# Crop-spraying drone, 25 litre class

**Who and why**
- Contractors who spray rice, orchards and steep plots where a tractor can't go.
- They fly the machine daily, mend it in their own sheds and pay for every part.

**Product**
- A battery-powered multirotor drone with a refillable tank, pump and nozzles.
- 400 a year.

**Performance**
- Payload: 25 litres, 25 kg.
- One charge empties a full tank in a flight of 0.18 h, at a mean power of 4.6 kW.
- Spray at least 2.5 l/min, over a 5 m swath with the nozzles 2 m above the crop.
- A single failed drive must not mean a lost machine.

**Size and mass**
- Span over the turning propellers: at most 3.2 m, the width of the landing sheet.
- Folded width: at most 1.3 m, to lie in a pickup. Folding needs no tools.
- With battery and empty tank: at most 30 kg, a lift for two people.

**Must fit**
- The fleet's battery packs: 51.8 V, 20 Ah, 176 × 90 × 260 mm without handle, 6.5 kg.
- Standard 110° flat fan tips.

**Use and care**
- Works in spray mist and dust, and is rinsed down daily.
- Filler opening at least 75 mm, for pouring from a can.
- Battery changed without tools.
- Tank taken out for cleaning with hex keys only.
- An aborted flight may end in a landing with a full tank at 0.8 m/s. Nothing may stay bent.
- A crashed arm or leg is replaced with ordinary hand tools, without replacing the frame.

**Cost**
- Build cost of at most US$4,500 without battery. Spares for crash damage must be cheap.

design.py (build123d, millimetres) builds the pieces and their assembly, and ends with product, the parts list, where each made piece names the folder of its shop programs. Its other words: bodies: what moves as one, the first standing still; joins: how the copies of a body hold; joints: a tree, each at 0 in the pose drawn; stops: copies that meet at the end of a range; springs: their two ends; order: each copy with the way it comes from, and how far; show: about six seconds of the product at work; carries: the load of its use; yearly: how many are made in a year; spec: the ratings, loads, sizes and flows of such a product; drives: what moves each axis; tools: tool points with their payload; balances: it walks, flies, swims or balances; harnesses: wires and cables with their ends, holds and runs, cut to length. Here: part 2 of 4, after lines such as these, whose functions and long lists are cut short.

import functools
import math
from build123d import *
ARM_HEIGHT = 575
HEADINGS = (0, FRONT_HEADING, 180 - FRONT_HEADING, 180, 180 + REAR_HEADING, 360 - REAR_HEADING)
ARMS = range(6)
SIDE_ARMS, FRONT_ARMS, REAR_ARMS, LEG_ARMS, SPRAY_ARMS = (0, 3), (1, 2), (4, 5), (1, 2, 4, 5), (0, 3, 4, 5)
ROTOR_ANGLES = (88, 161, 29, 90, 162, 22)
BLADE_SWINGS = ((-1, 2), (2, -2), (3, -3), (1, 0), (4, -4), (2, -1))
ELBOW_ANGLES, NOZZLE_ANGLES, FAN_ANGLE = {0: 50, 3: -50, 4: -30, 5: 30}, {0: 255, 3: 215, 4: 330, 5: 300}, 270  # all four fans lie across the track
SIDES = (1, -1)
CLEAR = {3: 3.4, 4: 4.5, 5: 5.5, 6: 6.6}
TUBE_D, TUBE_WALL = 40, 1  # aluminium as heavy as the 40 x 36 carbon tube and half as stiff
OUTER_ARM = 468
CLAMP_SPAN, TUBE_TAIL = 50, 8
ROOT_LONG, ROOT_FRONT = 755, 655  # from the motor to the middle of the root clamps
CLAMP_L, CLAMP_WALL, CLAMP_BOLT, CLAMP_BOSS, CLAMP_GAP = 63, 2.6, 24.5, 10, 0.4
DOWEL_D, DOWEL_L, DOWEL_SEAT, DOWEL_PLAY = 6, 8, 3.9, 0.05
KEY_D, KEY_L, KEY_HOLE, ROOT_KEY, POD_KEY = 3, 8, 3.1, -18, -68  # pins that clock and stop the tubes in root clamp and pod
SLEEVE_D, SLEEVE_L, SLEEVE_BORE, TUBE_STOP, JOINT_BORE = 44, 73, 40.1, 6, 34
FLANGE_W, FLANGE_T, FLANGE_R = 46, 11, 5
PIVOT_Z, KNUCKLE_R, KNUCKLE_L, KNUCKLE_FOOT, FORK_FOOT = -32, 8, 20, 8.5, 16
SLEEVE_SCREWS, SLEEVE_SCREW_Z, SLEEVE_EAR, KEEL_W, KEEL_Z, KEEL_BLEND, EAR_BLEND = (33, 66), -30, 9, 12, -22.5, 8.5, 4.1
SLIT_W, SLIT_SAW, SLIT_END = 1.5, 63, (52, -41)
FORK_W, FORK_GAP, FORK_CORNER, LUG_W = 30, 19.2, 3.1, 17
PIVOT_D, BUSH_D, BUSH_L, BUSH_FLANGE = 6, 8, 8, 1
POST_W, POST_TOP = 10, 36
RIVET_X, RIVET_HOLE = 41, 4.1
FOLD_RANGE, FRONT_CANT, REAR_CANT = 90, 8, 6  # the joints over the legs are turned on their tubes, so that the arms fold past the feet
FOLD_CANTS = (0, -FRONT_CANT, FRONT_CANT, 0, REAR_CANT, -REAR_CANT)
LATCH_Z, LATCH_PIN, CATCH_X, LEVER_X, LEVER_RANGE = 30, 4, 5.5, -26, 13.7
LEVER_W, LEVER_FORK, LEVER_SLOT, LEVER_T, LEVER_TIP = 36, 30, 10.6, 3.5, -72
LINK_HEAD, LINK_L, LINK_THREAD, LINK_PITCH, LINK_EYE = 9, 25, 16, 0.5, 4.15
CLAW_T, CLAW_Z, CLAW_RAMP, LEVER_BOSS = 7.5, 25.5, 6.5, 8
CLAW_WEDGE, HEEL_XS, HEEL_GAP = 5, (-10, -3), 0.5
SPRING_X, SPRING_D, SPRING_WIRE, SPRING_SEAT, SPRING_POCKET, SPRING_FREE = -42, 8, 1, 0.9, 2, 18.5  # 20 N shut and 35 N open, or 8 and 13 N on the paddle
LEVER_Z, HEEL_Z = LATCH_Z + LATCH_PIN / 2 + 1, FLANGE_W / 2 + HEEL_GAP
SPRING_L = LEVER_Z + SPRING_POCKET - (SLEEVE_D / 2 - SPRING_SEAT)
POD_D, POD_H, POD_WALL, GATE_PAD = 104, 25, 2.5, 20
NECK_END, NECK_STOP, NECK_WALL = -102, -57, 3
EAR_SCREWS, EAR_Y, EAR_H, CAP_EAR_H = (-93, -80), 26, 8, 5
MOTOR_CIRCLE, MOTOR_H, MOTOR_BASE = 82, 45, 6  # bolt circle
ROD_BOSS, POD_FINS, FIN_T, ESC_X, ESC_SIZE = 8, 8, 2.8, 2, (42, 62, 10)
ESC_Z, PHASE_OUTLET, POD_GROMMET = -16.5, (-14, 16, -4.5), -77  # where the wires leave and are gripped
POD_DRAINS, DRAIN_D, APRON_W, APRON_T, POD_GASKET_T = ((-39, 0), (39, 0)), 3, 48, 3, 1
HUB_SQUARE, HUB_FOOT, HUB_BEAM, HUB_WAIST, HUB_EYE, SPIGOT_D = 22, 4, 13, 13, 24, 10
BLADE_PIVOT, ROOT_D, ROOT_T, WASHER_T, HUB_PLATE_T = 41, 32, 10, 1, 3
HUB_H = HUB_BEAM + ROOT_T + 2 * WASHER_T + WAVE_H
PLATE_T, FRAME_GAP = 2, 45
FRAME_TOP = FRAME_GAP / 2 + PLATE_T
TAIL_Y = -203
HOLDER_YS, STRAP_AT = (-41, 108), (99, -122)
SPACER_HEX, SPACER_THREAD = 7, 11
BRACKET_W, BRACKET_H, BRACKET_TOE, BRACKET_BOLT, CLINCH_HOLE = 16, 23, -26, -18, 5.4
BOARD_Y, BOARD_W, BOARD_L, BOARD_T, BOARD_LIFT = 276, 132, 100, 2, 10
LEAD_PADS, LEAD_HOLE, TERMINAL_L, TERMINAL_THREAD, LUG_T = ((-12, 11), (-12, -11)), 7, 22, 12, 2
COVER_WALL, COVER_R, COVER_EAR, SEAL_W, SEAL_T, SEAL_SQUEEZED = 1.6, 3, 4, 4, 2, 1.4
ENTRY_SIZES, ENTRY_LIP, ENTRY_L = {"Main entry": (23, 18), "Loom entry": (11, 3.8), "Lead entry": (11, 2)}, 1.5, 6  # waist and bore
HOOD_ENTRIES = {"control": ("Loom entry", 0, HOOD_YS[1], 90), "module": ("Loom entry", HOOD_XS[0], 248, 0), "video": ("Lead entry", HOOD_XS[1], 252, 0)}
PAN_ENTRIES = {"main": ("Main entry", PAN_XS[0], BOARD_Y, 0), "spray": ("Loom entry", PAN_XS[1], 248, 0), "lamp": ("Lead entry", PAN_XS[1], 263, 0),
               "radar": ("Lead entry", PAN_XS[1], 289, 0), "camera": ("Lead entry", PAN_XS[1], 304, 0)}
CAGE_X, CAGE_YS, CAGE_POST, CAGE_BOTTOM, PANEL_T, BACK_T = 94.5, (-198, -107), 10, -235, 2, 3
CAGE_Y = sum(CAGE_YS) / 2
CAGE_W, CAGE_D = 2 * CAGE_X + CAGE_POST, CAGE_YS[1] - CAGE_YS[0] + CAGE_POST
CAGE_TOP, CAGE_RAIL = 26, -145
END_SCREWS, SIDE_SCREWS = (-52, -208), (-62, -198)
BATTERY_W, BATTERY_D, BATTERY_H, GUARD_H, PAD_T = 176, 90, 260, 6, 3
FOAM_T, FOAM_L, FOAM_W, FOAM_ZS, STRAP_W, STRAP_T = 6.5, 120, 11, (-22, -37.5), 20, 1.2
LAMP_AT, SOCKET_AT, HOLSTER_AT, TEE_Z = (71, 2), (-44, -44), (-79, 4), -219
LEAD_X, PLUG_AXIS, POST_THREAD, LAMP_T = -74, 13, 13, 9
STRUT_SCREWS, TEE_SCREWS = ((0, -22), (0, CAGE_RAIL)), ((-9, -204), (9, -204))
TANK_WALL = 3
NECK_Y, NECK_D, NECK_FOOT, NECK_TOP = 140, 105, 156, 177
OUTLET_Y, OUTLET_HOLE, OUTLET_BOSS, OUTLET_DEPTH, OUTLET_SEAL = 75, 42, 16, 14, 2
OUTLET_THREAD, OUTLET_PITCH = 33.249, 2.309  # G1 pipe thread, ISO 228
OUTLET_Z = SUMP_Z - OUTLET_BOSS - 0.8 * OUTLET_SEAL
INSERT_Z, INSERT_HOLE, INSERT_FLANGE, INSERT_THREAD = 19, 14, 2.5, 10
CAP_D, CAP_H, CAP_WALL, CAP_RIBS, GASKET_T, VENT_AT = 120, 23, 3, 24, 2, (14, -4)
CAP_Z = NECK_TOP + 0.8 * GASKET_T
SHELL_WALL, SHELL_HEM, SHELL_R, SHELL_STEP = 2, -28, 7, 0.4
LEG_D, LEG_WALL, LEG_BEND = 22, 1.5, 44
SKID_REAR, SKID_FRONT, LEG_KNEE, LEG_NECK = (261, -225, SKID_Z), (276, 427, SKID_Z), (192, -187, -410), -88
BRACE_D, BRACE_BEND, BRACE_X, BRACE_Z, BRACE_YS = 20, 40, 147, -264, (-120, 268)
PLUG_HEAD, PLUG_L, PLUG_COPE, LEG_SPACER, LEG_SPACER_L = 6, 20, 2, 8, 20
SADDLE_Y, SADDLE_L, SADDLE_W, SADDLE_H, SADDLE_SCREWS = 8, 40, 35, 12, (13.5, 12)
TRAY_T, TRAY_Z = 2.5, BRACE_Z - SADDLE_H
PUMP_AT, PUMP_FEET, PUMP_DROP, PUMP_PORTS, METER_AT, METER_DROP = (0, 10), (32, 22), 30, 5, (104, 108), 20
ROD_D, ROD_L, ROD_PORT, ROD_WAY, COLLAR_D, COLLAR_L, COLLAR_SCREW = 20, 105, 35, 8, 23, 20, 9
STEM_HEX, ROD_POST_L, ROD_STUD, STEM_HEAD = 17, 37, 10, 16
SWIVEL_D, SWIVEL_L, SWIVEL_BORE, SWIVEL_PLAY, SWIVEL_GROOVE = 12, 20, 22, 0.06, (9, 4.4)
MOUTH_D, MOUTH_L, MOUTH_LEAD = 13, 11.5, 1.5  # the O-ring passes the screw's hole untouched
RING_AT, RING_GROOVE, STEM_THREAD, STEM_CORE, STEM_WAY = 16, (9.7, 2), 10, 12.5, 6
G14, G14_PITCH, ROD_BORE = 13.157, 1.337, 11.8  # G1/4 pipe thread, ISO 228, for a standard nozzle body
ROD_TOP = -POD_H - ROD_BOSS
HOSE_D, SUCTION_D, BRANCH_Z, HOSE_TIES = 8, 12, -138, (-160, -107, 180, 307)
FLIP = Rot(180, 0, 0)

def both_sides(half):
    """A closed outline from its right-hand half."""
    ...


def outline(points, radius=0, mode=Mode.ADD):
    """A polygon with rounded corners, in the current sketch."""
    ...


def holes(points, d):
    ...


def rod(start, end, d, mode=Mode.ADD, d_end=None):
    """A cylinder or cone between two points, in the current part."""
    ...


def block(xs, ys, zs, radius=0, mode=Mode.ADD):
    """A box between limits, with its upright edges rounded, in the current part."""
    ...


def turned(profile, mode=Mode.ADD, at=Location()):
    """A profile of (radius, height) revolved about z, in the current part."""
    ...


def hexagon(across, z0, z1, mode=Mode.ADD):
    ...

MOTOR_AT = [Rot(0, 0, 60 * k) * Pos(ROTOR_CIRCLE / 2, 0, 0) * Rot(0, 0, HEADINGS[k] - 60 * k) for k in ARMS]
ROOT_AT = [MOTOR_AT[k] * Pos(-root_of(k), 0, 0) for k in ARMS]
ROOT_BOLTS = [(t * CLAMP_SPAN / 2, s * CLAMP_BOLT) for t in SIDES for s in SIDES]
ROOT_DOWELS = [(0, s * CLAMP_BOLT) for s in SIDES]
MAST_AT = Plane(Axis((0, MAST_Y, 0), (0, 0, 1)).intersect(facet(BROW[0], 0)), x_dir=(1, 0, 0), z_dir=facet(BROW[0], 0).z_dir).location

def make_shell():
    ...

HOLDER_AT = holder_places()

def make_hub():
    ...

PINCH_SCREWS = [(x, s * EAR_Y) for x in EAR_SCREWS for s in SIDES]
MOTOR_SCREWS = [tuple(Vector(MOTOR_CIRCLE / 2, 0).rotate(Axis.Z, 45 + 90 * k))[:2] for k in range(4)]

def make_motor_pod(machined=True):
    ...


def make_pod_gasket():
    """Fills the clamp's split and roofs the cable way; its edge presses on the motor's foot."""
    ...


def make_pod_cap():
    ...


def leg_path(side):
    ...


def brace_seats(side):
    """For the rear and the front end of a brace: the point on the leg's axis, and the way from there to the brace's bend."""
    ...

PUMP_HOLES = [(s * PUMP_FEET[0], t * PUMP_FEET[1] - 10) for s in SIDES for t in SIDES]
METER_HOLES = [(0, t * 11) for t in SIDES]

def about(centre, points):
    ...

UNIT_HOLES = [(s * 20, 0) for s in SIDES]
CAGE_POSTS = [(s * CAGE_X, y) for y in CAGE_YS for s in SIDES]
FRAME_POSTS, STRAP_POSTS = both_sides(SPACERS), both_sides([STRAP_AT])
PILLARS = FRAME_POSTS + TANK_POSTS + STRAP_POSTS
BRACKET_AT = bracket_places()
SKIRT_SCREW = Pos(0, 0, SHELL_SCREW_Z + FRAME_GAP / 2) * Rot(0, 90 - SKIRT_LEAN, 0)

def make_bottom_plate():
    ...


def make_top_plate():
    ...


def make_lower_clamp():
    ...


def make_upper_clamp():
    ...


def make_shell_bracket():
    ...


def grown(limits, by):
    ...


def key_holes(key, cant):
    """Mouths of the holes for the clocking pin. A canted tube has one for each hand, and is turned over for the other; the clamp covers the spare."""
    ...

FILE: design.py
def arm_tube(length, key, cant):
    """Along x from the end that sits in the joint."""
    with BuildPart() as tube:
        with BuildSketch(Plane.YZ):
            Circle(TUBE_D / 2)
            Circle(TUBE_D / 2 - TUBE_WALL, mode=Mode.SUBTRACT)
        extrude(amount=length)
        rod((RIVET_X - TUBE_STOP, -TUBE_D, 0), (RIVET_X - TUBE_STOP, TUBE_D, 0), RIVET_HOLE, Mode.SUBTRACT)
        for mouth in key_holes(key, cant):
            rod((key, 0, 0), (key, 2 * mouth.Y, 2 * mouth.Z), KEY_HOLE, Mode.SUBTRACT)
    return tube.part


def inner_sizes(root, cant):
    clamp = root - OUTER_ARM - TUBE_STOP
    return clamp + CLAMP_SPAN / 2 + TUBE_TAIL, clamp - ROOT_KEY, cant


def outer_sizes(cant):
    return OUTER_ARM - TUBE_STOP + NECK_STOP, OUTER_ARM - TUBE_STOP + POD_KEY, cant


def make_inner_tube():
    return arm_tube(*inner_sizes(ROOT_LONG, 0))


def make_front_tube():
    return arm_tube(*inner_sizes(ROOT_FRONT, FRONT_CANT))


def make_rear_tube():
    return arm_tube(*inner_sizes(ROOT_LONG, REAR_CANT))


def make_outer_tube():
    return arm_tube(*outer_sizes(0))


def make_front_outer_tube():
    return arm_tube(*outer_sizes(FRONT_CANT))


def make_rear_outer_tube():
    return arm_tube(*outer_sizes(REAR_CANT))


def joint_section(knuckle_w, foot, bore):
    """The extruded section of a joint half, across the arm: flange, latch post and knuckle."""
    with BuildSketch(mode=Mode.PRIVATE) as section:
        RectangleRounded(FLANGE_W, FLANGE_W, FLANGE_R)
        RectangleRounded(POST_W, POST_TOP, 1, align=(Align.CENTER, Align.MIN))
        RectangleRounded(knuckle_w, foot - PIVOT_Z, 0.5, align=(Align.CENTER, Align.MAX))
        Circle(bore / 2, mode=Mode.SUBTRACT)
    return section.sketch


def sleeve_section(width, depth):
    """The round sleeve, blended into the keel under it."""
    with BuildSketch(mode=Mode.PRIVATE) as section:
        Circle(SLEEVE_D / 2)
        RectangleRounded(width, depth, 0.5, align=(Align.CENTER, Align.MAX))
        fillet(section.vertices().filter_by(lambda v: -SLEEVE_D / 2 < v.Y < -1), KEEL_BLEND)
    return section.sketch


def sleeve_steps(knuckle_w, foot):
    """Section, start and end of the sleeve over its ears and over the knuckle."""
    return (sleeve_section(KEEL_W, SLEEVE_EAR / 2 + 0.5 - SLEEVE_SCREW_Z), KNUCKLE_L, SLEEVE_L), (sleeve_section(knuckle_w, foot - PIVOT_Z), FLANGE_T, KNUCKLE_L)


def keel_waste(way):
    """What is cut from the keel, seen from the side, to leave the two ears."""
    with BuildSketch(mode=Mode.PRIVATE) as waste:
        outline([(way * KNUCKLE_L, KEEL_Z), (way * KNUCKLE_L, -60), (way * (SLEEVE_L + 12), -60), (way * (SLEEVE_L + 12), KEEL_Z)])
        for x in SLEEVE_SCREWS:
            SlotCenterPoint((way * x, KEEL_Z), (way * x, SLEEVE_SCREW_Z), SLEEVE_EAR, mode=Mode.SUBTRACT)
        fillet(waste.vertices().group_by(Axis.Y)[-1], EAR_BLEND)
    return waste.sketch


def joint_half(way, knuckle_w, foot):
    """Flange, knuckle and a slit sleeve that two screws pinch on the tube; the sleeve points along x by way."""
    bore = SLEEVE_BORE / 2
    with BuildPart() as half:
        for section, start, end in ((joint_section(knuckle_w, foot, JOINT_BORE), 0, FLANGE_T), *sleeve_steps(knuckle_w, foot)[::-1]):
            with BuildSketch(Plane.YZ.offset(way * start)):
                add(section)
            extrude(amount=way * (end - start))
        extrude(Plane.XZ * keel_waste(way), KEEL_W, both=True, mode=Mode.SUBTRACT)
        turned([(0, TUBE_STOP), (bore, TUBE_STOP), (bore, SLEEVE_L - 0.5), (bore + 0.5, SLEEVE_L), (0, SLEEVE_L)], Mode.SUBTRACT, Rot(0, 90 * way, 0))
        with BuildSketch(Plane.XZ):
            SlotCenterPoint((way * SLEEVE_L, SLIT_END[1]), (way * SLIT_END[0], SLIT_END[1]), SLIT_SAW)
        extrude(amount=SLIT_W / 2, both=True, mode=Mode.SUBTRACT)
        for x in SLEEVE_SCREWS:
            for side, d in zip(SIDES, (CLEAR[3], 3)):
                rod((way * x, 0, SLEEVE_SCREW_Z), (way * x, side * KEEL_W, SLEEVE_SCREW_Z), d, Mode.SUBTRACT)
        with BuildSketch(Plane.XZ):
            with Locations((0, PIVOT_Z)):
                Circle(KNUCKLE_R)
        extrude(amount=knuckle_w / 2, both=True)
        rod((way * RIVET_X, -SLEEVE_D, 0), (way * RIVET_X, SLEEVE_D, 0), RIVET_HOLE, Mode.SUBTRACT)
    return half.part


def make_joint_fork():
    with BuildPart() as fork:
        add(joint_half(-1, FORK_W, FORK_FOOT))
        with BuildSketch(Plane.YZ.offset(-KNUCKLE_FOOT)):  # the slot's floor stops the folded arm, and bears 230 N m
            with Locations((0, -FLANGE_W / 2)):
                RectangleRounded(FORK_GAP, 30, FORK_CORNER, align=(Align.CENTER, Align.MAX))
        extrude(amount=20, mode=Mode.SUBTRACT)
        rod((0, -FORK_W, PIVOT_Z), (0, FORK_W, PIVOT_Z), PIVOT_D, Mode.SUBTRACT)
        rod((-FLANGE_T, 0, LATCH_Z), (0, 0, LATCH_Z), 4, Mode.SUBTRACT)
        rod((SPRING_X, 0, SLEEVE_D / 2 - SPRING_SEAT), (SPRING_X, 0, SLEEVE_D), SPRING_D + 0.5, Mode.SUBTRACT)
    return fork.part


def make_joint_lug():
    with BuildPart() as lug:
        add(joint_half(1, LUG_W, KNUCKLE_FOOT))
        rod((0, -LUG_W, PIVOT_Z), (0, LUG_W, PIVOT_Z), BUSH_D, Mode.SUBTRACT)
        rod((CATCH_X, -POST_W, LATCH_Z), (CATCH_X, POST_W, LATCH_Z), LATCH_PIN, Mode.SUBTRACT)
    return lug.part


LEVER_NOSE = CATCH_X + LATCH_PIN / 2 + CLAW_T


def claw_face(z):
    """The claw's face is a self-locking wedge that touches the catch pin; over its stroke it takes up 0.3 mm, more than half a turn of the link."""
    wedge = math.radians(CLAW_WEDGE)
    return CATCH_X + LATCH_PIN / 2 / math.cos(wedge) + (LATCH_Z - z) * math.tan(wedge)


def make_latch_lever():
    """Its two claws snap over the catch pin and draw the stop faces together; a thumb on the paddle lifts them.
    With the arm folded its heels rest on the fork's flange, so that the pin meets the ramps."""
    with BuildPart() as lever:
        block((LEVER_TIP, LEVER_NOSE), (-LEVER_W, LEVER_W), (LEVER_Z, LEVER_Z + LEVER_T))
        block((LEVER_X - LEVER_BOSS / 2, LEVER_X + LEVER_BOSS / 2), (-LEVER_W, LEVER_W), (LATCH_Z - LEVER_BOSS / 2, LEVER_Z))
        block(HEEL_XS, (-LEVER_W, LEVER_W), (HEEL_Z, LEVER_Z))
        with BuildSketch(Plane.XZ):
            outline([(claw_face(LEVER_Z), LEVER_Z), (claw_face(CLAW_Z), CLAW_Z), (LEVER_NOSE - CLAW_RAMP, CLAW_Z), (LEVER_NOSE, CLAW_Z + CLAW_RAMP), (LEVER_NOSE, LEVER_Z)])
        extrude(amount=LEVER_W, both=True)
        with BuildSketch() as plan:
            half = ((LEVER_TIP, LEVER_W / 2), (-19, LEVER_W / 2), (-4, LEVER_FORK / 2), (LEVER_NOSE, LEVER_FORK / 2))
            outline([*half, *[(x, -y) for x, y in reversed(half)]])
            fillet(plan.vertices().filter_by(lambda v: LEVER_TIP + 1 < v.X < 0), 12)
            fillet(plan.vertices().group_by(Axis.X)[0], 2)
            with Locations((LEVER_X + 21, 0)):
                SlotOverall(60, LEVER_SLOT, mode=Mode.SUBTRACT)
        extrude(amount=40, mode=Mode.INTERSECT)
        rod((LEVER_X, -LEVER_W, LATCH_Z), (LEVER_X, LEVER_W, LATCH_Z), LATCH_PIN, Mode.SUBTRACT)
        rod((SPRING_X, 0, LEVER_Z), (SPRING_X, 0, LEVER_Z + SPRING_POCKET), SPRING_D + 0.5, Mode.SUBTRACT)
    return lever.part


def make_latch_link():
    """Carries the lever. Its round head clears the sleeve, so that half turns of it set how deep the claws seat."""
    r, h = POST_W / 2, LINK_HEAD / 2
    with BuildPart() as link:
        turned([(0, -h), (r, -h), (r, h - 0.5), (r - 0.5, h), (2, h), (2, LINK_L - 0.4), (1.6, LINK_L), (0, LINK_L)])
        rod((0, -POST_W, 0), (0, POST_W, 0), LINK_EYE, Mode.SUBTRACT)
    return link.part


def make_latch_spring():  # the room that its coils take
    return ring(SPRING_D, SPRING_D - 2 * SPRING_WIRE, SPRING_L)


def groove(r, at, d, width):
    return [(r, at - width / 2), (d / 2, at - width / 2), (d / 2, at + width / 2), (r, at + width / 2)]


def swivel(*grooves):
    """A spigot that turns in a collar of the spray rod, until the collar's screw is driven into its groove."""
    land, r = (MOUTH_D - SWIVEL_PLAY) / 2, (SWIVEL_D - SWIVEL_PLAY) / 2
    (_, step), *flank = [p for cut in ((COLLAR_SCREW, *SWIVEL_GROOVE), *grooves) for p in groove(r, *cut)]
    return [(0, 0), (land, 0), (land, step), *flank, (r, SWIVEL_L - 0.8), (r - 0.8, SWIVEL_L), (0, SWIVEL_L)]


def make_rod_post():
    """Screwed tight into the pod by its hexagon, wherever that stops."""
    with BuildPart() as post:
        hexagon(STEM_HEX, -ROD_POST_L, 0)
        turned([(0, ROD_STUD), (3.2, ROD_STUD), (4, ROD_STUD - 0.8), (4, 2), (3.1, 2), (3.1, 0), (0, 0)])
        turned(swivel(), at=Pos(0, 0, -ROD_POST_L) * FLIP)
    return post.part


DRILL_POINT = math.tan(math.radians(20))
COLLAR_SCREWS = [Rot(0, 0, 60) * Pos(0, 0, z) * Rot(0, 90, 0) for z in (-COLLAR_SCREW, COLLAR_SCREW - ROD_L)]


def make_spray_rod():
    """Its upper collar aims the hose port and its lower one the nozzle; liquid enters at the side and runs down the bore."""
    r, collar, bore, mouth, way = ROD_D / 2, COLLAR_D / 2, SWIVEL_D / 2, MOUTH_D / 2, ROD_WAY / 2
    end = [(bore, SWIVEL_BORE), (bore, MOUTH_L + MOUTH_LEAD), (mouth, MOUTH_L), (mouth, 0.4), (mouth + 0.4, 0), (collar - 0.5, 0), (collar, 0.5), (collar, COLLAR_L), (r, COLLAR_L + 4)]
    with BuildPart() as part:
        turned([(0, -SWIVEL_BORE - bore * DRILL_POINT), *[(x, -z) for x, z in end], *[(x, z - ROD_L) for x, z in reversed(end)],
                (way, SWIVEL_BORE - ROD_L + (bore - way) * DRILL_POINT), (way, 5 - ROD_PORT), (0, 5 - ROD_PORT + way * DRILL_POINT)])
        rod((0, 0, -ROD_PORT), (-ROD_D, 0, -ROD_PORT), 8, Mode.SUBTRACT)
        with Locations(*COLLAR_SCREWS):
            rod((0, 0, 0), (0, 0, COLLAR_D), 4, Mode.SUBTRACT)
    return part.part


def make_nozzle_stem():
    bore, way = ROD_BORE / 2, STEM_WAY / 2
    with BuildPart() as stem:
        hexagon(STEM_HEX, -STEM_HEAD, 0)
        turned(swivel((RING_AT, *RING_GROOVE)))
        turned([(0, 0), (G14 / 2, 0), (G14 / 2, STEM_THREAD), (bore, STEM_THREAD), (bore, STEM_CORE), (way, STEM_CORE + (bore - way) * DRILL_POINT), (way, STEM_HEAD + SWIVEL_L), (0, STEM_HEAD + SWIVEL_L)],
               Mode.SUBTRACT, Pos(0, 0, -STEM_HEAD))
    return stem.part


# ================================================================ Battery cage
def lattice(xs, zs, bars):
    """Cuts a window from the current sketch and leaves bars (from, to, width), mirrored about the middle."""
    with BuildSketch(mode=Mode.PRIVATE) as window:
        with Locations((sum(xs) / 2, sum(zs) / 2)):
            Rectangle(xs[1] - xs[0], zs[1] - zs[0])
        for (x0, z0), (x1, z1), width in bars:
            for s in SIDES if x0 or x1 else (1,):
                SlotCenterPoint((s * (x0 + x1) / 2, (z0 + z1) / 2), (s * x1, z1), width, mode=Mode.SUBTRACT)
    add([face for face in window.faces() if face.area > 50], mode=Mode.SUBTRACT)


def panel(width, top):
    with Locations((0, (top + CAGE_BOTTOM - PANEL_T) / 2)):
        RectangleRounded(width, top - CAGE_BOTTOM + PANEL_T, 2)


END_HOLES = [(s * CAGE_X, z) for s in SIDES for z in END_SCREWS]
SIDE_HOLES = [(y - CAGE_Y, z) for y in CAGE_YS for z in SIDE_SCREWS]
LAMP_HOLES, SOCKET_HOLES, HOLSTER_HOLES = [(s * 15, 7) for s in SIDES], [(s * 22, -7) for s in SIDES], [(s * 9, -12) for s in SIDES]
TAIL_TAPS = [*STRUT_SCREWS, *TEE_SCREWS, *about(LAMP_AT, LAMP_HOLES), *about(SOCKET_AT, SOCKET_HOLES), *about(HOLSTER_AT, HOLSTER_HOLES)]


def make_cage_back():
    with BuildPart() as part:
        with BuildSketch():
            panel(CAGE_W, CAGE_TOP)
            lattice((-44, 44), (-12, 16), [((-48, -10), (48, 14), 5)])
            lattice((-86, 86), (CAGE_RAIL + 7, -32), [((14, -28), (88, -140), 11), ((92, -30), (52, -84), 7), ((38, -62), (6, -104), 6), ((64, -104), (34, -142), 7), ((0, -30), (0, -140), 8)])
            lattice((-86, 86), (-227, CAGE_RAIL - 7), [((84, -150), (74, -190), 14), ((76, -186), (42, -230), 11), ((88, -150), (86, -186), 14), ((0, -150), (0, -230), 8), ((9, -200), (9, -230), 14)])
            with Locations((SOCKET_AT[0] - 8, SOCKET_AT[1] + 8)):
                RectangleRounded(72, 44, 3)
            holes(END_HOLES, CLEAR[3])
            holes(TAIL_TAPS, 3)
        extrude(amount=BACK_T)
    return part.part


def crossed_panel(width, screws):
    half = width / 2 - 13
    with BuildPart() as part:
        with BuildSketch():
            panel(width, -32)
            for low, high in ((CAGE_RAIL + 7, -43), (-227, CAGE_RAIL - 7)):
                lattice((-half, half), (low, high), [((-half, low), (half, high), 7)])
            holes(screws, CLEAR[3])
        extrude(amount=PANEL_T)
    return part.part


def make_cage_front():
    return crossed_panel(CAGE_W, END_HOLES)


def make_cage_side():
    return crossed_panel(CAGE_D, SIDE_HOLES)


def make_cage_floor():
    with BuildPart() as part:
        with BuildSketch():
            RectangleRounded(CAGE_W - 0.6, CAGE_D - 0.6, 2)
            with GridLocations(56, 0, 3, 1):
                RectangleRounded(44, 60, 8, mode=Mode.SUBTRACT)
            holes([(x, y - CAGE_Y) for x, y in CAGE_POSTS], CLEAR[4])
        extrude(amount=PANEL_T)
    return part.part


def make_floor_pad():
    with BuildPart() as pad:
        with BuildSketch():
            RectangleRounded(BATTERY_W - 2, BATTERY_D - 4, 5)
            with GridLocations(56, 0, 3, 1):
                Circle(22, mode=Mode.SUBTRACT)
        extrude(amount=PAD_T)
    return pad.part


def grip_section():
    """Soft closed-cell EPDM sponge (ASTM D1056 2A1), squeezed 1 mm; its slopes lead the pack in."""
    with BuildSketch(mode=Mode.PRIVATE) as section:
        outline(both_sides(((FOAM_W / 2, 0), (FOAM_W / 2, FOAM_T - 2), (2, FOAM_T))))
    return section.sketch


def make_grip_pad():
    with BuildPart() as pad:
        extrude(Plane.YZ * grip_section(), FOAM_L / 2, both=True)
    return pad.part


def make_cage_post():
    half = CAGE_POST / 2
    with BuildPart() as post:
        block((-half, half), (-half, half), (CAGE_BOTTOM, -FRAME_TOP))
        for at in (Pos(0, 0, CAGE_BOTTOM), Pos(0, 0, -FRAME_TOP) * FLIP):
            turned([(0, 0), (2, 0), (2, POST_THREAD), (1.65, POST_THREAD), (1.65, POST_THREAD + 3), (0, POST_THREAD + 4)], Mode.SUBTRACT, at)
        for z in END_SCREWS:
            rod((0, -half, z), (0, half, z), 3, Mode.SUBTRACT)
        for z in SIDE_SCREWS:
            rod((-half, 0, z), (half, 0, z), 3, Mode.SUBTRACT)
    return post.part


def make_tee_strut():
    with BuildPart() as strut:
        with BuildSketch():
            outline(both_sides(((25, -226), (25, -196), (11, -120), (10, -15))), 3)
            for s in SIDES:
                outline([(s * 5.5, -156), (s * 11, -156), (s * 17, -192), (s * 7, -192)], 2, Mode.SUBTRACT)
                SlotCenterPoint((s * 6, -118), (s * 6, -136), 3, mode=Mode.SUBTRACT)
            holes([*STRUT_SCREWS, *TEE_SCREWS], CLEAR[3])
        extrude(amount=PANEL_T)
    return strut.part


def make_cap_holster():
    """On the cage's back, z pointing aft; the power plug's dust cap is parked on its tongue."""
    with BuildPart() as holster:
        block((-17, 17), (-17, 0), (0, 3), 2)
        block((-16, 16), (-7, 0), (0, 20), 2)
        block((-14.5, 14.5), (0, 26), (4, 17))
        block((-12.5, 12.5), (-7, 26), (6, 15), mode=Mode.SUBTRACT)
        for x, y in HOLSTER_HOLES:
            rod((x, y, 0), (x, y, 3), CLEAR[3], Mode.SUBTRACT)
    return holster.part


def make_dust_cap():
    with BuildPart() as cap:
        with BuildSketch():
            RectangleRounded(35, 19, 3)
        extrude(amount=34, taper=1)
        with BuildSketch():
            RectangleRounded(37, 20.6, 3.5)
        extrude(amount=5, taper=1)
        fillet(cap.edges().group_by(Axis.Z)[-1], 1.5)
        block((-14.1, 14.1), (-6.1, 6.1), (0, 31.5), mode=Mode.SUBTRACT)
    return cap.part


# ================================================================ Standard parts and bought units
def ring(outside, bore, length):
    with BuildPart() as part:
        turned([(bore / 2, 0), (outside / 2, 0), (outside / 2, length), (bore / 2, length)])
    return part.part


@functools.cache
def cap_screw(d, length):
    head, key, r = {3: 2.75, 4: 3.5}[d], {3: 2.5, 4: 3}[d], d / 2
    with BuildPart() as screw:
        turned([(0, -length), (r - 0.4, -length), (r, 0.4 - length), (r, 0), (head, 0), (head, 0.9 * d), (head - 0.1 * d, d), (0, d)])
        hexagon(key, 0.45 * d, d, Mode.SUBTRACT)
    return screw.part


@functools.cache
def button_screw(d, length):
    (head, high, key), r = {3: (2.85, 1.65, 2), 4: (3.8, 2.2, 2.5), 5: (4.75, 2.75, 3), 6: (5.25, 3.3, 4)}[d], d / 2
    with BuildPart() as screw:
        with BuildSketch(Plane.XZ):
            with BuildLine():
                Polyline((0.65 * key, high), (0, high), (0, -length), (r - 0.4, -length), (r, 0.4 - length), (r, 0), (head, 0), (head, 0.15 * high))
                RadiusArc((head, 0.15 * high), (0.65 * key, high), -head)
            make_face()
        revolve()
        hexagon(key, 0.35 * high, high, Mode.SUBTRACT)
    return screw.part


@functools.cache
def nut(d, across, high, collar=0):
    with BuildPart() as part:
        hexagon(across, 0, high)
        if collar:
            rod((0, 0, high), (0, 0, collar), across - 0.5, d_end=across - 1.5)
        rod((0, 0, 0), (0, 0, high + collar), d, Mode.SUBTRACT)
    return part.part


def make_clinch_nut():
    with BuildPart() as part:
        turned([(2, -0.9), (CLINCH_HOLE / 2, -0.9), (CLINCH_HOLE / 2, 0), (3.95, 0), (3.95, 2), (2, 2)])
    return part.part


def make_catch_pin():  # the ridges of its middle third as a plain swelling
    r, a, b = LATCH_PIN / 2 - 0.02, LEVER_FORK / 3, 2 * LEVER_FORK / 3
    with BuildPart() as pin:
        turned([(0, 0), (r - 0.3, 0), (r, 0.6), (r, a), (r + 0.06, a + 1), (r + 0.06, b - 1), (r, b), (r, LEVER_FORK - 0.6), (r - 0.3, LEVER_FORK), (0, LEVER_FORK)])
    return pin.part


def make_lever_pin():  # 4.3 across when free; its coils as one wall, squeezed by the hole
    r = LATCH_PIN / 2 + 0.035
    with BuildPart() as pin:
        turned([(1, 0), (r - 0.3, 0), (r, 1), (r, LEVER_W - 1), (r - 0.3, LEVER_W), (1, LEVER_W)])
    return pin.part


def make_key_pin():  # the ridges at its foot as a plain swelling
    r = KEY_D / 2 - 0.01
    with BuildPart() as pin:
        turned([(0, 0), (r + 0.04, 0), (r + 0.04, 1.8), (r, 2.4), (r, KEY_L - 0.6), (r - 0.4, KEY_L), (0, KEY_L)])
    return pin.part


def standoff(stud=0):
    with BuildPart() as part:
        hexagon(SPACER_HEX, 0, FRAME_GAP)
        rod((0, 0, FRAME_GAP), (0, 0, FRAME_GAP - SPACER_THREAD), 4, Mode.SUBTRACT)
        rod((0, 0, 0), (0, 0, -stud or SPACER_THREAD), 4, Mode.ADD if stud else Mode.SUBTRACT)
    return part.part


def make_power_terminal():
    """Soldered in with the board's other parts, at the bench."""
    with BuildPart() as terminal:
        hexagon(12, -TERMINAL_L, 0)
        rod((0, 0, 0), (0, 0, BOARD_T + 1), LEAD_HOLE - 0.2)
        rod((0, 0, -TERMINAL_L), (0, 0, TERMINAL_THREAD - TERMINAL_L), 6, Mode.SUBTRACT)
    return terminal.part


def cable_entry(kind):
    """A split grommet that slides into a notch of a cover; the cable runs along x."""
    waist, bore = ENTRY_SIZES[kind]
    with BuildPart() as entry:
        block((-ENTRY_L / 2, ENTRY_L / 2), grown((0, 0), waist / 2 + 0.1), (0, waist + 0.1))
        for s in SIDES:
            block((s * COVER_WALL / 2, s * ENTRY_L / 2), grown((0, 0), waist / 2 + ENTRY_LIP), (0, waist + ENTRY_LIP))
        rod((-ENTRY_L, 0, waist / 2), (ENTRY_L, 0, waist / 2), bore, Mode.SUBTRACT)
    return entry.part


def make_tank_insert():
    """Its flange is spun onto the tank's wall; the brass thread is closed at the back."""
    r, back = INSERT_HOLE / 2 - 0.05, -INSERT_THREAD - 4
    with BuildPart() as insert:
        turned([(3, 0), (10, 0), (11, -1), (11, -INSERT_FLANGE), (r, -INSERT_FLANGE), (r, back + 1), (r - 1, back), (0, back), (0, -INSERT_THREAD), (3, -INSERT_THREAD)])
    return insert.part


def make_outlet_boss():
    """Its flange is spun onto the sump's floor, at z = 0."""
    r, pilot = OUTLET_THREAD / 2, OUTLET_HOLE / 2 - 0.05
    with BuildPart() as boss:
        turned([(r, TANK_WALL), (pilot - 0.8, TANK_WALL), (pilot, TANK_WALL - 0.8), (pilot, 0), (30, 0), (30, -4), (24, -5), (24, -OUTLET_BOSS), (r, -OUTLET_BOSS)])
    return boss.part


def make_stem_ring():
    with BuildPart() as seal:
        Torus(5.25, 0.75)
    return seal.part


def make_battery_strap():
    """Over the pack's front corner guards; one half doubles back through a ring on the other and is pulled tight."""
    top, guard, tip = CAGE_BOTTOM + PAD_T + BATTERY_H + GUARD_H - FRAME_TOP, BATTERY_W / 2 - 1.5, STRAP_AT[0] + 7
    under, over = ((tip, 0), (guard + 4, 0), (guard, top)), ((tip, STRAP_T), (guard + 4.8, STRAP_T), (guard + 0.8, top + STRAP_T))
    with BuildPart() as strap:
        with BuildSketch(Plane.XZ):
            outline(both_sides(under) + both_sides(over)[::-1])
        extrude(amount=STRAP_W / 2, both=True)
        block((-40, 48), (-STRAP_W / 2, STRAP_W / 2), (top, top + 2 * STRAP_T))
        block((45, 55), (-STRAP_W / 2 - 2, STRAP_W / 2 + 2), (top, top + 3), 2)
        for x, _ in STRAP_POSTS:
            rod((x, 0, 0), (x, 0, STRAP_T), CLEAR[4], Mode.SUBTRACT)
    return strap.part


def make_fold_pin():
    r, top = PIVOT_D / 2 - 0.01, FORK_W
    with BuildPart() as pin:
        turned([(0, -9.5), (2, -9.5), (2.5, -9), (2.5, -2.4), (1.93, -2), (1.93, 0), (r, 0), (r, top), (5, top), (5, top + 4), (4.5, top + 4.5), (0, top + 4.5)])
        hexagon(3, top + 2, top + 4.5, Mode.SUBTRACT)
    return pin.part


def make_fold_bush():
    bore, r, deep = PIVOT_D / 2 + 0.02, BUSH_D / 2, BUSH_FLANGE - BUSH_L
    with BuildPart() as bush:
        turned([(bore, deep), (r - 0.3, deep), (r, deep + 0.5), (r, 0), (6, 0), (6, BUSH_FLANGE), (bore, BUSH_FLANGE)])
    return bush.part


def make_rivet():
    with BuildPart() as rivet:
        turned([(1, 1.2), (2.5, 1), (4, 0.3), (4, 0), (2, 0), (2, -3.1), (2.7, -3.3), (2.7, -4.6), (1.8, -5.6), (1, -5.6)])
    return rivet.part


def make_tube_grommet():
    r = TUBE_D / 2 - TUBE_WALL + 0.1
    with BuildPart() as grommet:
        turned([(4.7, 0), (r, 0), (r, 7), (r - 1, 8), (r - 3, 8), (r - 3, 2.5), (7, 2.5), (7, 8), (4.7, 8)])
    return grommet.part


def make_motor_stator():
    """Foot, bearing tube and the wound 96 x 16 stack with its 36 teeth."""
    with BuildPart() as stator:
        turned([(6.03, 0), (POD_D / 2 - 0.5, 0), (POD_D / 2, 0.5), (POD_D / 2, MOTOR_BASE - 1), (19, MOTOR_BASE - 1), (19, 18), (33, 18), (33, 11), (44, 11), (44, 33), (33, 33), (33, 22), (19, 22), (19, 37), (6.03, 37)])
        with BuildSketch(Plane.XY.offset(14)):
            with PolarLocations(45.4, 36):
                Rectangle(5, 6)
        extrude(amount=16)
        with Locations(PHASE_OUTLET):
            Box(8, 15, 9, align=(Align.MAX, Align.CENTER, Align.CENTER))
        for x, y in MOTOR_SCREWS:
            rod((x, y, 0), (x, y, MOTOR_BASE), 4, Mode.SUBTRACT)
    return stator.part


HUB_SCREWS = [(s * HUB_SQUARE / 2, t * HUB_SQUARE / 2) for s in SIDES for t in SIDES]

def make_motor_rotor():
    """Bell with its magnet ring, and the shaft with its retaining collar."""
    r = POD_D / 2
    with BuildPart() as rotor:
        turned([(0, -2), (8, -2), (8, -0.05), (6, -0.05), (6, 37.05), (20, 37.05), (24, 40), (48.5, 37), (48.5, MOTOR_BASE), (r - 0.5, MOTOR_BASE), (r - 0.5, 35), (r - 1.5, 35.5), (r - 1.5, 37), (r, 37.5), (r, 39),
                (r - 3, 41), (40, 43), (24, MOTOR_H), (SPIGOT_D / 2 - 0.03, MOTOR_H), (SPIGOT_D / 2 - 0.03, MOTOR_H + 2), (SPIGOT_D / 2 - 0.5, MOTOR_H + 2.5), (0, MOTOR_H + 2.5)])
        for x, y in HUB_SCREWS:
            rod((x, y, MOTOR_H), (x, y, MOTOR_H - 7.4), 4, Mode.SUBTRACT)
    return rotor.part


def case(width, length, height, radius=3):
    """A closed electronics case that stands on z = 0."""
    with BuildPart() as part:
        block((-width / 2, width / 2), (-length / 2, length / 2), (0, height), radius)
        chamfer(part.edges().group_by(Axis.Z)[-1], 1)
    return part.part


def make_radar():
    with BuildPart() as radar:
        add([case(54, 54, 12, 5), case(46, 46, 17, 5)])
        for x, y in UNIT_HOLES:
            rod((x, y, 0), (x, y, 8), 3, Mode.SUBTRACT)
    return radar.part


def make_camera():
    with BuildPart() as camera:
        block((-26, 26), (-8, 8), (-10, 0), 2)
        with BuildSketch(Plane.XZ):
            with Locations((0, -21)):
                SlotOverall(90, 28)
        extrude(amount=11, both=True)
        for x, d in ((-30, 19), (0, 16), (30, 19)):
            rod((x, 11, -21), (x, 14, -21), d, d_end=d - 2)
        for x, y in UNIT_HOLES:
            rod((x, y, 0), (x, y, -8), 3, Mode.SUBTRACT)
    return camera.part


def make_status_lamp():
    with BuildPart() as lamp:
        add(case(42, 28, LAMP_T))
        turned([(0, LAMP_T), (4, LAMP_T), (3.4, 11), (2, 12), (0, 12.3)], at=Pos(0, -2, 0))
        for x, y in LAMP_HOLES:
            rod((x, y, 0), (x, y, LAMP_T), CLEAR[3], Mode.SUBTRACT)
    return lamp.part


def make_battery():
    """Cased pack with corner guards, a charge display and a webbing handle."""
    w, d = BATTERY_W / 2, BATTERY_D / 2
    with BuildPart() as battery:
        add(case(BATTERY_W, BATTERY_D, BATTERY_H, 6))
        with GridLocations(BATTERY_W - 27, BATTERY_D - 23, 2, 2):
            block((-12, 12), (-10, 10), (BATTERY_H - 2, BATTERY_H + GUARD_H), 4)
        block((-36, 44), (8 - d, 32 - d), (BATTERY_H - 0.6, BATTERY_H), 4, Mode.SUBTRACT)
        for x, size in ((29, 14), *[(-28 + 8 * k, 3) for k in range(4)]):  # power button and charge lamps
            rod((x, 20 - d, BATTERY_H - 1), (x, 20 - d, BATTERY_H + 0.2), size)
        with Locations((w - 15, -18.5, BATTERY_H)):  # ribs beside the handle's anchor
            with GridLocations(6, 0, 4, 1):
                block((-1, 1), (-4.5, 4.5), (-1, GUARD_H - 1))
        rod((LEAD_X, 0, BATTERY_H), (LEAD_X, 0, BATTERY_H + 4), 22)
        with BuildSketch(Plane.XZ):
            with BuildLine():
                for rise, end in ((24, 0), (22, 3)):
                    ThreePointArc((end - 54, BATTERY_H - 1), (15, BATTERY_H + rise), (w - 4 - end, BATTERY_H - 1))
                Line((-54, BATTERY_H - 1), (-51, BATTERY_H - 1))
                Line((w - 7, BATTERY_H - 1), (w - 4, BATTERY_H - 1))
            make_face()
        extrude(amount=13, both=True)
    return battery.part


def plug_body(width, depth, y0, y1, mode=Mode.ADD):
    """A length of the two-pole power connector, which lies along y on the cage's back."""
    box = Solid.make_box(width, y1 - y0, depth, Plane((-width / 2, y0, PLUG_AXIS - depth / 2)))
    add(box.fillet(depth / 4, box.edges().filter_by(Axis.Y)), mode=mode)


def make_socket_hood():
    with BuildPart() as hood:
        plug_body(34, 20, -15, 0)
        block((-27, 27), (-13, -1), (0, 5), 3)
        plug_body(29, 14, -8, 0, Mode.SUBTRACT)
        for x, y in SOCKET_HOLES:
            rod((x, y, 0), (x, y, 5), CLEAR[3], Mode.SUBTRACT)
    return hood.part


def make_power_socket():
    with BuildPart() as socket:
        plug_body(36, 21, 0, 12)
        plug_body(29, 14, -7.5, 0)
        plug_body(30, 15, 2, 12, Mode.SUBTRACT)
    return socket.part


def make_battery_plug():
    with BuildPart() as plug:
        plug_body(30, 15, 2.5, 12)
        plug_body(34, 20, 12, 30)
        plug_body(27, 18, 30, 40)
    return plug.part


def make_vent():
    with BuildPart() as vent:
        turned([(1, -5), (4, -5), (5, -CAP_WALL), (4, -CAP_WALL), (4, 0), (12, 0), (12, 2.5), (6, 4), (5, 10), (1, 10)])
    return vent.part


def push_in_port(start, mouth, hose=HOSE_D):
    """The barrel and release collar of a push-in port, in the current part."""
    way = (Vector(mouth) - Vector(start)).normalized()
    rod(start, Vector(mouth) - way * 4, hose + 6.5)
    rod(Vector(mouth) - way * 4, Vector(mouth) - way * 2, hose + 3)
    rod(Vector(mouth) - way * 2, mouth, hose + 6)


def passage(points, d):
    for a, b in zip(points, points[1:]):
        way = (Vector(b) - Vector(a)).normalized()
        rod(Vector(a) - way, Vector(b) + way, d, Mode.SUBTRACT)
        d += 0.4


ELBOW_TIP, ELBOW_KNEE, ELBOW_MOUTH = (8, 0, 0), (-8, 0, 0), (-42, 0, 34)
TEE_FOOT, TEE_AXIS, TEE_REACH, TEE_INLET = 7, 10, 28, (0, -28, -10)
BRANCH_PORTS, BRANCH_REACH = 7.6, 23
OUTLET_MOUTH, PUMP_REACH, METER_REACH = (0, 32, TRAY_Z - TRAY_T - METER_DROP - OUTLET_Z), 40, 30


def make_rod_elbow():
    with BuildPart() as elbow:
        rod(ELBOW_TIP, (0, 0, 0), 8)
        rod((0, 0, 0), ELBOW_KNEE, 12)
        with Locations(ELBOW_KNEE):
            Sphere(7.6)
        push_in_port(ELBOW_KNEE, ELBOW_MOUTH)
        passage([ELBOW_TIP, ELBOW_KNEE, ELBOW_MOUTH], 4.6)
    return elbow.part


def make_hose_tee():
    """On the strut, z pointing aft; its inlet turns forward under the cage."""
    middle, knee = (0, 0, TEE_AXIS), (0, TEE_INLET[1], TEE_AXIS)
    with BuildPart() as tee:
        for s in SIDES:
            push_in_port(middle, (s * TEE_REACH, 0, TEE_AXIS))
        block((-15, 15), (-16, 20), (0, TEE_FOOT), 4)
        rod(middle, knee, 13)
        with Locations(knee):
            Sphere(8.5)
        push_in_port(knee, TEE_INLET)
        passage([TEE_INLET, knee, middle], 5)
        passage([(-TEE_REACH, 0, TEE_AXIS), (TEE_REACH, 0, TEE_AXIS)], 6)
        for x, z in TEE_SCREWS:
            rod((x, z - TEE_Z, 0), (x, z - TEE_Z, TEE_FOOT), CLEAR[3], Mode.SUBTRACT)
    return tee.part


def make_hose_branch():
    with BuildPart() as branch:
        push_in_port((0, 0, 0), (0, 0, -BRANCH_REACH))
        with BuildSketch(Plane.XY.offset(-2)):
            SlotCenterToCenter(2 * BRANCH_PORTS, HOSE_D + 6.5, rotation=90)
        extrude(amount=9)
        for s in SIDES:
            push_in_port((0, s * BRANCH_PORTS, 7), (0, s * BRANCH_PORTS, BRANCH_REACH))
            passage([(0, s * BRANCH_PORTS, 3), (0, s * BRANCH_PORTS, BRANCH_REACH)], 5)
        passage([(0, 0, -BRANCH_REACH), (0, 0, 2)], 5)
        passage([(0, -10, 2.5), (0, 10, 2.5)], 6)
    return branch.part


BRANCH_OFF = LEG_D / 2 + (HOSE_D + 6.5) / 2


def make_branch_tie():
    with BuildPart() as tie:
        with BuildSketch():
            for grow, mode in ((1.2, Mode.ADD), (0, Mode.SUBTRACT)):
                big, small = LEG_D / 2 + grow, BRANCH_OFF - LEG_D / 2 + grow
                c = (big - small) / BRANCH_OFF
                s = math.sqrt(1 - c * c)
                Circle(big, mode=mode)
                with Locations((BRANCH_OFF, 0)):
                    Circle(small, mode=mode)
                outline([(big * c, big * s), (big * c, -big * s), (BRANCH_OFF + small * c, -small * s), (BRANCH_OFF + small * c, small * s)], mode=mode)
        extrude(amount=1.8, both=True)
        block((-LEG_D / 2 - 5, -LEG_D / 2 - 0.4), (-3, 3), (-3, 3), 1)
    return tie.part


def make_nozzle_body():
    """With the knob of its anti-drip valve at the side."""
    with BuildPart() as body:
        turned([(0, 9), (G14 / 2, 9), (G14 / 2, 0), (9, 0), (9, -14), (12, -16), (12, -46), (0, -46)])
        hexagon(21, -7, 0)
        turned([(0, 0), (10, 0), (10, 14), (15, 15), (15, 30), (13, 32), (8, 32), (8, 40), (0, 40)], at=Pos(0, 0, -23) * Rot(0, 90, 0))
        for k in range(8):
            y, z = 14.6 * math.cos(k * math.pi / 4 + 0.4), 14.6 * math.sin(k * math.pi / 4 + 0.4) - 23
            rod((17, y, z), (29, y, z), 3.4)
        rod((0, 0, 9), (0, 0, -46), 7, Mode.SUBTRACT)
    return body.part


def make_nozzle_cap():
    """Winged cap, and the 110 degree flat fan tip that it clamps."""
    with BuildPart() as cap:
        turned([(0, -43), (14.5, -43), (14.5, -56), (11, -62), (6, -62), (5, -67), (0, -67)])
        block((-2, 2), (-21, 21), (-61, -47), 1.5)
        turned([(0, -43), (12, -43), (12, -46), (3.5, -46), (3.5, -62), (0.6, -64.5), (0.6, -67), (0, -67)], Mode.SUBTRACT)
        block((-0.4, 0.4), (-7, 7), (-67, -65.5), mode=Mode.SUBTRACT)
    return cap.part


def make_tank_outlet():
    """Plug with strainer basket and a push-in elbow; its flange bears only on its seal."""
    knee, r = (0, 0, OUTLET_MOUTH[2]), OUTLET_THREAD / 2
    with BuildPart() as outlet:
        turned([(0, knee[2] - 10), (10, knee[2] - 10), (10, -4), (24, -4), (24, 0), (r, 0), (r, OUTLET_DEPTH), (11, OUTLET_DEPTH), (11, 50), (0, 50)])
        hexagon(30, -9, -4)
        push_in_port(knee, OUTLET_MOUTH, SUCTION_D)
        rod((0, 0, 0), (0, 0, 48.5), 19, Mode.SUBTRACT)
        passage([(0, 0, 0), knee, OUTLET_MOUTH], 6)
        for z in range(OUTLET_DEPTH + 1, 47, 5):
            block((-12, 12), (-6, 6), (z, z + 1), mode=Mode.SUBTRACT)
    return outlet.part


def make_pump():
    z = -PUMP_DROP
    with BuildPart() as pump:
        block((-38, 38), (-38, 18), (-8, 0), 5)
        block((-24, 24), (-14, 24), (z - 23, -6), 6)
        rod((0, -14, z), (0, -44, z), 46)
        for s in SIDES:
            push_in_port((0, PUMP_PORTS, z), (s * PUMP_REACH, PUMP_PORTS, z), SUCTION_D if s > 0 else HOSE_D)
        passage([(-PUMP_REACH, PUMP_PORTS, z), (PUMP_REACH, PUMP_PORTS, z)], 6)
        turned([(0, 44), (4.03, 44), (4.03, 26), (6.1, 26), (6.1, 21.9), (0, 21.9)], Mode.SUBTRACT, Pos(0, 0, z) * Rot(90, 0, 0))
        for x, y in PUMP_HOLES:
            rod((x, y, 0), (x, y, -8), 4, Mode.SUBTRACT)
    return pump.part


def make_pump_rotor():
    with BuildPart() as rotor:
        turned([(0, 22), (6, 22), (6, 25.9), (4, 25.9), (4, 44.5), (22, 44.5), (22, 64), (19, 67), (0, 67)])
    return rotor.part


def make_flow_meter():
    z = -METER_DROP
    with BuildPart() as meter:
        rod((0, 0, 0), (0, 0, z - 12), 32)
        for s in SIDES:
            push_in_port((0, 0, z), (0, s * METER_REACH, z), SUCTION_D)
        passage([(0, -METER_REACH, z), (0, METER_REACH, z)], 6)
        for x, y in METER_HOLES:
            rod((x, y, 0), (x, y, -8), 3, Mode.SUBTRACT)
    return meter.part


# ================================================================ Places in the product
DECK = Pos(0, 0, ARM_HEIGHT)
MOTORS = [DECK * at for at in MOTOR_AT]
ROOTS = [DECK * at for at in ROOT_AT]
JOINTS = [at * Pos(-OUTER_ARM, 0, 0) * Rot(cant, 0, 0) for at, cant in zip(MOTORS, FOLD_CANTS)]
ROTORS = [MOTORS[k] * Rot(0, 0, ROTOR_ANGLES[k] - HEADINGS[k]) * Pos(0, 0, -CLAMP_GAP) for k in ARMS]
PODS = [at * Pos(0, 0, -CLAMP_GAP) for at in MOTORS]
HUBS = [at * Pos(0, 0, MOTOR_H) for at in ROTORS]
EYES = [[HUBS[k] * Rot(0, 0, 180 * j) * Pos(BLADE_PIVOT, 0, 0) for j in (0, 1)] for k in ARMS]
BLADES = [[EYES[k][j] * Pos(0, 0, HUB_H - WASHER_T - ROOT_T / 2) * Rot(0, 0, BLADE_SWINGS[k][j]) for j in (0, 1)] for k in ARMS]
ROD_POSTS = {k: PODS[k] * Pos(0, 0, ROD_TOP) for k in SPRAY_ARMS}
RODS = {k: at * Pos(0, 0, -ROD_POST_L) * Rot(0, 0, ELBOW_ANGLES[k]) for k, at in ROD_POSTS.items()}
ELBOWS = {k: at * Pos(-ROD_D / 2, 0, -ROD_PORT) for k, at in RODS.items()}
STEMS = {k: at * Pos(0, 0, -ROD_L) * Rot(0, 0, NOZZLE_ANGLES[k] - HEADINGS[k] - ELBOW_ANGLES[k]) for k, at in RODS.items()}
NOZZLES = {k: at * Pos(0, 0, -STEM_HEAD) for k, at in STEMS.items()}
FANS = [at * Rot(0, 0, FAN_ANGLE - NOZZLE_ANGLES[k]) for k, at in NOZZLES.items()]
INNER_TUBES = [at * Rot(0, 0, 180) * Pos(TUBE_STOP, 0, 0) * Rot(180 * (cant < 0), 0, 0) for at, cant in zip(JOINTS, FOLD_CANTS)]
OUTER_TUBES = [at * Pos(TUBE_STOP, 0, 0) * Rot(180 * (cant > 0), 0, 0) for at, cant in zip(JOINTS, FOLD_CANTS)]
MOUNTS = [ROOTS[k] * Pos(0, 0, -FRAME_TOP) for k in LEG_ARMS]
BRACKETS, HOLDERS, MAST = [DECK * at for at in BRACKET_AT], [DECK * at for at in HOLDER_AT], DECK * MAST_AT
TOP, FLOOR, BELLY = DECK * Pos(0, 0, FRAME_TOP), DECK * Pos(0, 0, -FRAME_GAP / 2), DECK * Pos(0, 0, -FRAME_TOP)
ALONG_X, AGAINST_X, ALONG_Y, AGAINST_Y = Rot(0, 90, 0), Rot(0, -90, 0), Rot(-90, 0, 0), Rot(90, 0, 0)
TAIL = DECK * Pos(0, TAIL_Y - BACK_T, 0) * AGAINST_Y
CAGE_FRONT = DECK * Pos(0, CAGE_Y + CAGE_D / 2, 0) * Rot(0, 0, 180) * AGAINST_Y
CAGE_SIDES = [DECK * Pos(s * CAGE_W / 2, CAGE_Y, 0) * Rot(0, 0, 90 * s) * AGAINST_Y for s in SIDES]
BATTERY = DECK * Pos(0, CAGE_Y, CAGE_BOTTOM + PAD_T)
SOCKET, TEE = TAIL * Pos(*SOCKET_AT), TAIL * Pos(0, TEE_Z, PANEL_T)
SADDLES = [DECK * Pos(s * BRACE_X, SADDLE_Y, BRACE_Z) * AGAINST_Y for s in SIDES]
TRAY = DECK * Pos(0, 0, TRAY_Z - TRAY_T)
PUMP, METER, OUTLET = TRAY * Pos(*PUMP_AT), TRAY * Pos(*METER_AT), DECK * Pos(0, OUTLET_Y, OUTLET_Z)
CAP = DECK * Pos(0, NECK_Y, CAP_Z)
BOARD = FLOOR * Pos(0, BOARD_Y, BOARD_LIFT)
ENTRIES = {name: (kind, face * Pos(x, y) * Rot(0, 0, heading) * turn * Pos(0, 0, SEAL_SQUEEZED))
           for face, turn, entries in ((TOP, Location(), HOOD_ENTRIES), (BELLY, FLIP, PAN_ENTRIES)) for name, (kind, x, y, heading) in entries.items()}
GRIP_PADS = [at * Pos(0, z, 0) * FLIP for at, upper in zip((TAIL * Pos(0, 0, -BACK_T), CAGE_FRONT), FOAM_ZS) for z in (CAGE_RAIL, upper)]


def entries_of(kind):
    return {name: at for name, (its_kind, at) in ENTRIES.items() if its_kind == kind}


def gear_places():
    """Feet, brace plugs and hose branches on the two skids."""
    feet, plugs, branches = [], [], []
    for side in SIDES:
        path = leg_path(side)
        for knee, corner, other in (path[2:5], path[5:2:-1]):
            feet.append(DECK * Plane(corner, x_dir=other - corner, z_dir=(other - corner).cross(knee - corner)).location)
        for (at, way), along in zip(brace_seats(side), (path[1] - path[2], path[6] - path[5])):
            plugs.append(DECK * Plane(at, x_dir=along, z_dir=way).location)
        up, out = (path[1] - path[2]).normalized(), Vector(side, -1, 0)
        branches.append(DECK * Plane(path[1] + up * ((BRANCH_Z - LEG_NECK) / up.Z), x_dir=out - up * out.dot(up), z_dir=up).location)
    return feet, plugs, branches


FEET, BRACE_PLUGS, BRANCH_TIES = gear_places()
BRANCHES = [at * Pos(BRANCH_OFF, 0, 8) for at in BRANCH_TIES]
LEG_INSIDE = Pos(0, 0, math.sqrt((LEG_D / 2 - LEG_WALL) ** 2 - (LEG_SPACER / 2) ** 2)) * FLIP  # the spacer bears on the wall under the brace, so its screw can't crush the leg


def each(piece, places, *offsets):
    """Copies of a piece at every place, and there at every offset."""
    return [at * offset * piece for at in places for offset in offsets or [Location()]]


def spots(points, z=0, turn=Location()):
    return [Pos(x, y, z) * turn for x, y in points]


if __name__ == "__main__":
    lock_nut = nut(4, 7, 3.2, 5)
    assembly = Compound(children=[
        BELLY * make_bottom_plate(),  # Bottom plate-1
        TOP * Pos(0, 0, -PLATE_T) * make_top_plate(),  # Top plate-1
        *each(make_lower_clamp(), ROOTS, Pos(0, 0, -CLAMP_GAP) * FLIP),  # Lower clamp
        *each(make_upper_clamp(), ROOTS, Pos(0, 0, CLAMP_GAP)),  # Upper clamp
        *each(ring(DOWEL_D, 4.2, DOWEL_L), ROOTS, *spots(ROOT_DOWELS, -DOWEL_L / 2)),  # Clamp dowel
        *each(cap_screw(4, 35), ROOTS, *spots(ROOT_DOWELS, FRAME_GAP / 2)),  # Root bolt
        *each(cap_screw(4, 35), ROOTS, *spots(ROOT_BOLTS, FRAME_TOP)),  # Root bolt
        *each(button_screw(4, 10), [ROOTS[k] for k in SIDE_ARMS], *spots(ROOT_BOLTS, -FRAME_TOP, FLIP)),  # Clamp screw
        *each(make_key_pin(), ROOTS, Pos(ROOT_KEY, 0, -FRAME_GAP / 2)),  # Root pin
        *each(standoff(), [FLOOR], *spots(PILLARS)),  # Frame spacer
        *each(standoff(SPACER_THREAD), [FLOOR], *spots(CAGE_POSTS)),  # Cage spacer
        *each(cap_screw(4, 10), [TOP], *spots(FRAME_POSTS)),  # Spacer bolt
        *each(button_screw(4, 10), [BELLY], *spots(PILLARS, 0, FLIP)),  # Spacer screw
        DECK * make_shell(),  # Shell-1
        *each(make_shell_bracket(), BRACKETS),  # Shell bracket
        *each(make_clinch_nut(), BRACKETS, Pos(BRACKET_BOLT, 0, PANEL_T), SKIRT_SCREW * Pos(0, 0, -PANEL_T) * FLIP),  # Clinch nut
        *each(button_screw(4, 6), BRACKETS, Pos(BRACKET_BOLT, 0, -PLATE_T) * FLIP),  # Bracket screw
        *each(button_screw(4, 6), BRACKETS, SKIRT_SCREW * Pos(0, 0, SHELL_WALL)),  # Shell screw

        *each(make_inner_tube(), [INNER_TUBES[k] for k in SIDE_ARMS]),  # Inner tube
        *each(make_front_tube(), [INNER_TUBES[k] for k in FRONT_ARMS]),  # Front tube
        *each(make_rear_tube(), [INNER_TUBES[k] for k in REAR_ARMS]),  # Rear tube
        *each(make_outer_tube(), [OUTER_TUBES[k] for k in SIDE_ARMS]),  # Outer tube
        *each(make_front_outer_tube(), [OUTER_TUBES[k] for k in FRONT_ARMS]),  # Front outer tube
        *each(make_rear_outer_tube(), [OUTER_TUBES[k] for k in REAR_ARMS]),  # Rear outer tube
        *each(make_tube_grommet(), ROOTS, Pos(-CLAMP_SPAN / 2 - TUBE_TAIL, 0, 0) * ALONG_X),  # Root grommet
        *each(make_tube_grommet(), MOTORS, Pos(POD_GROMMET, 0, 0) * AGAINST_X),  # Pod grommet
        *each(make_joint_fork(), JOINTS),  # Joint fork
        *each(make_joint_lug(), JOINTS),  # Joint lug
        *each(make_rivet(), JOINTS, *[Pos(x, 0, 0) * turn * Pos(0, 0, SLEEVE_D / 2) for x in (-RIVET_X, RIVET_X) for turn in (ALONG_Y, AGAINST_Y)]),  # Sleeve rivet
        *each(cap_screw(3, KEEL_W), JOINTS, *[Pos(-s * x, KEEL_W / 2, SLEEVE_SCREW_Z) * ALONG_Y for s in SIDES for x in SLEEVE_SCREWS]),  # Sleeve screw
        *each(make_fold_bush(), JOINTS, *[Pos(0, 0, PIVOT_Z) * turn * Pos(0, 0, LUG_W / 2) for turn in (ALONG_Y, AGAINST_Y)]),  # Fold bush
        *each(make_fold_pin(), JOINTS, Pos(0, -FORK_W / 2, PIVOT_Z) * ALONG_Y),  # Fold pin
        *each(ring(10, 5.3, 1), JOINTS, Pos(0, -FORK_W / 2, PIVOT_Z) * AGAINST_Y),  # Fold washer
        *each(nut(5, 8, 4.7, 6.2), JOINTS, Pos(0, -FORK_W / 2 - 1, PIVOT_Z) * AGAINST_Y),  # Fold nut
        *each(make_catch_pin(), JOINTS, Pos(CATCH_X, -LEVER_FORK / 2, LATCH_Z) * ALONG_Y),  # Catch pin
        *each(make_latch_link(), JOINTS, Pos(LEVER_X, 0, LATCH_Z) * ALONG_X),  # Latch link
        *each(nut(4, 7, 2), JOINTS, Pos(-FLANGE_T, 0, LATCH_Z) * AGAINST_X * Rot(0, 0, 30)),  # Link nut
        *each(make_latch_lever(), JOINTS),  # Latch lever
        *each(make_lever_pin(), JOINTS, Pos(LEVER_X, -LEVER_W / 2, LATCH_Z) * ALONG_Y),  # Lever pin
        *each(make_latch_spring(), JOINTS, Pos(SPRING_X, 0, SLEEVE_D / 2 - SPRING_SEAT)),  # Latch spring

        *each(make_motor_pod(), PODS),  # Motor pod
        *each(make_pod_cap(), MOTORS, Pos(0, 0, CLAMP_GAP)),  # Pod cap
        *each(make_pod_gasket(), MOTORS, Pos(0, 0, -POD_GASKET_T / 2)),  # Pod gasket
        *each(make_key_pin(), PODS, Pos(POD_KEY, 0, -POD_H)),  # Pod pin
        *each(cap_screw(4, 12), MOTORS, *spots(PINCH_SCREWS, CLAMP_GAP + CAP_EAR_H)),  # Pinch screw
        *each(case(*ESC_SIZE), PODS, Pos(ESC_X, 0, POD_WALL - POD_H)),  # Speed controller
        *each(make_motor_stator(), PODS),  # Motor stator
        *each(button_screw(4, 30), PODS, *spots(MOTOR_SCREWS, -POD_H, FLIP)),  # Motor screw
        *each(make_motor_rotor(), ROTORS),  # Motor rotor
        *each(make_hub(), HUBS),  # Hub
        *each(cap_screw(4, 10), HUBS, *spots(HUB_SCREWS, HUB_FOOT)),  # Hub screw
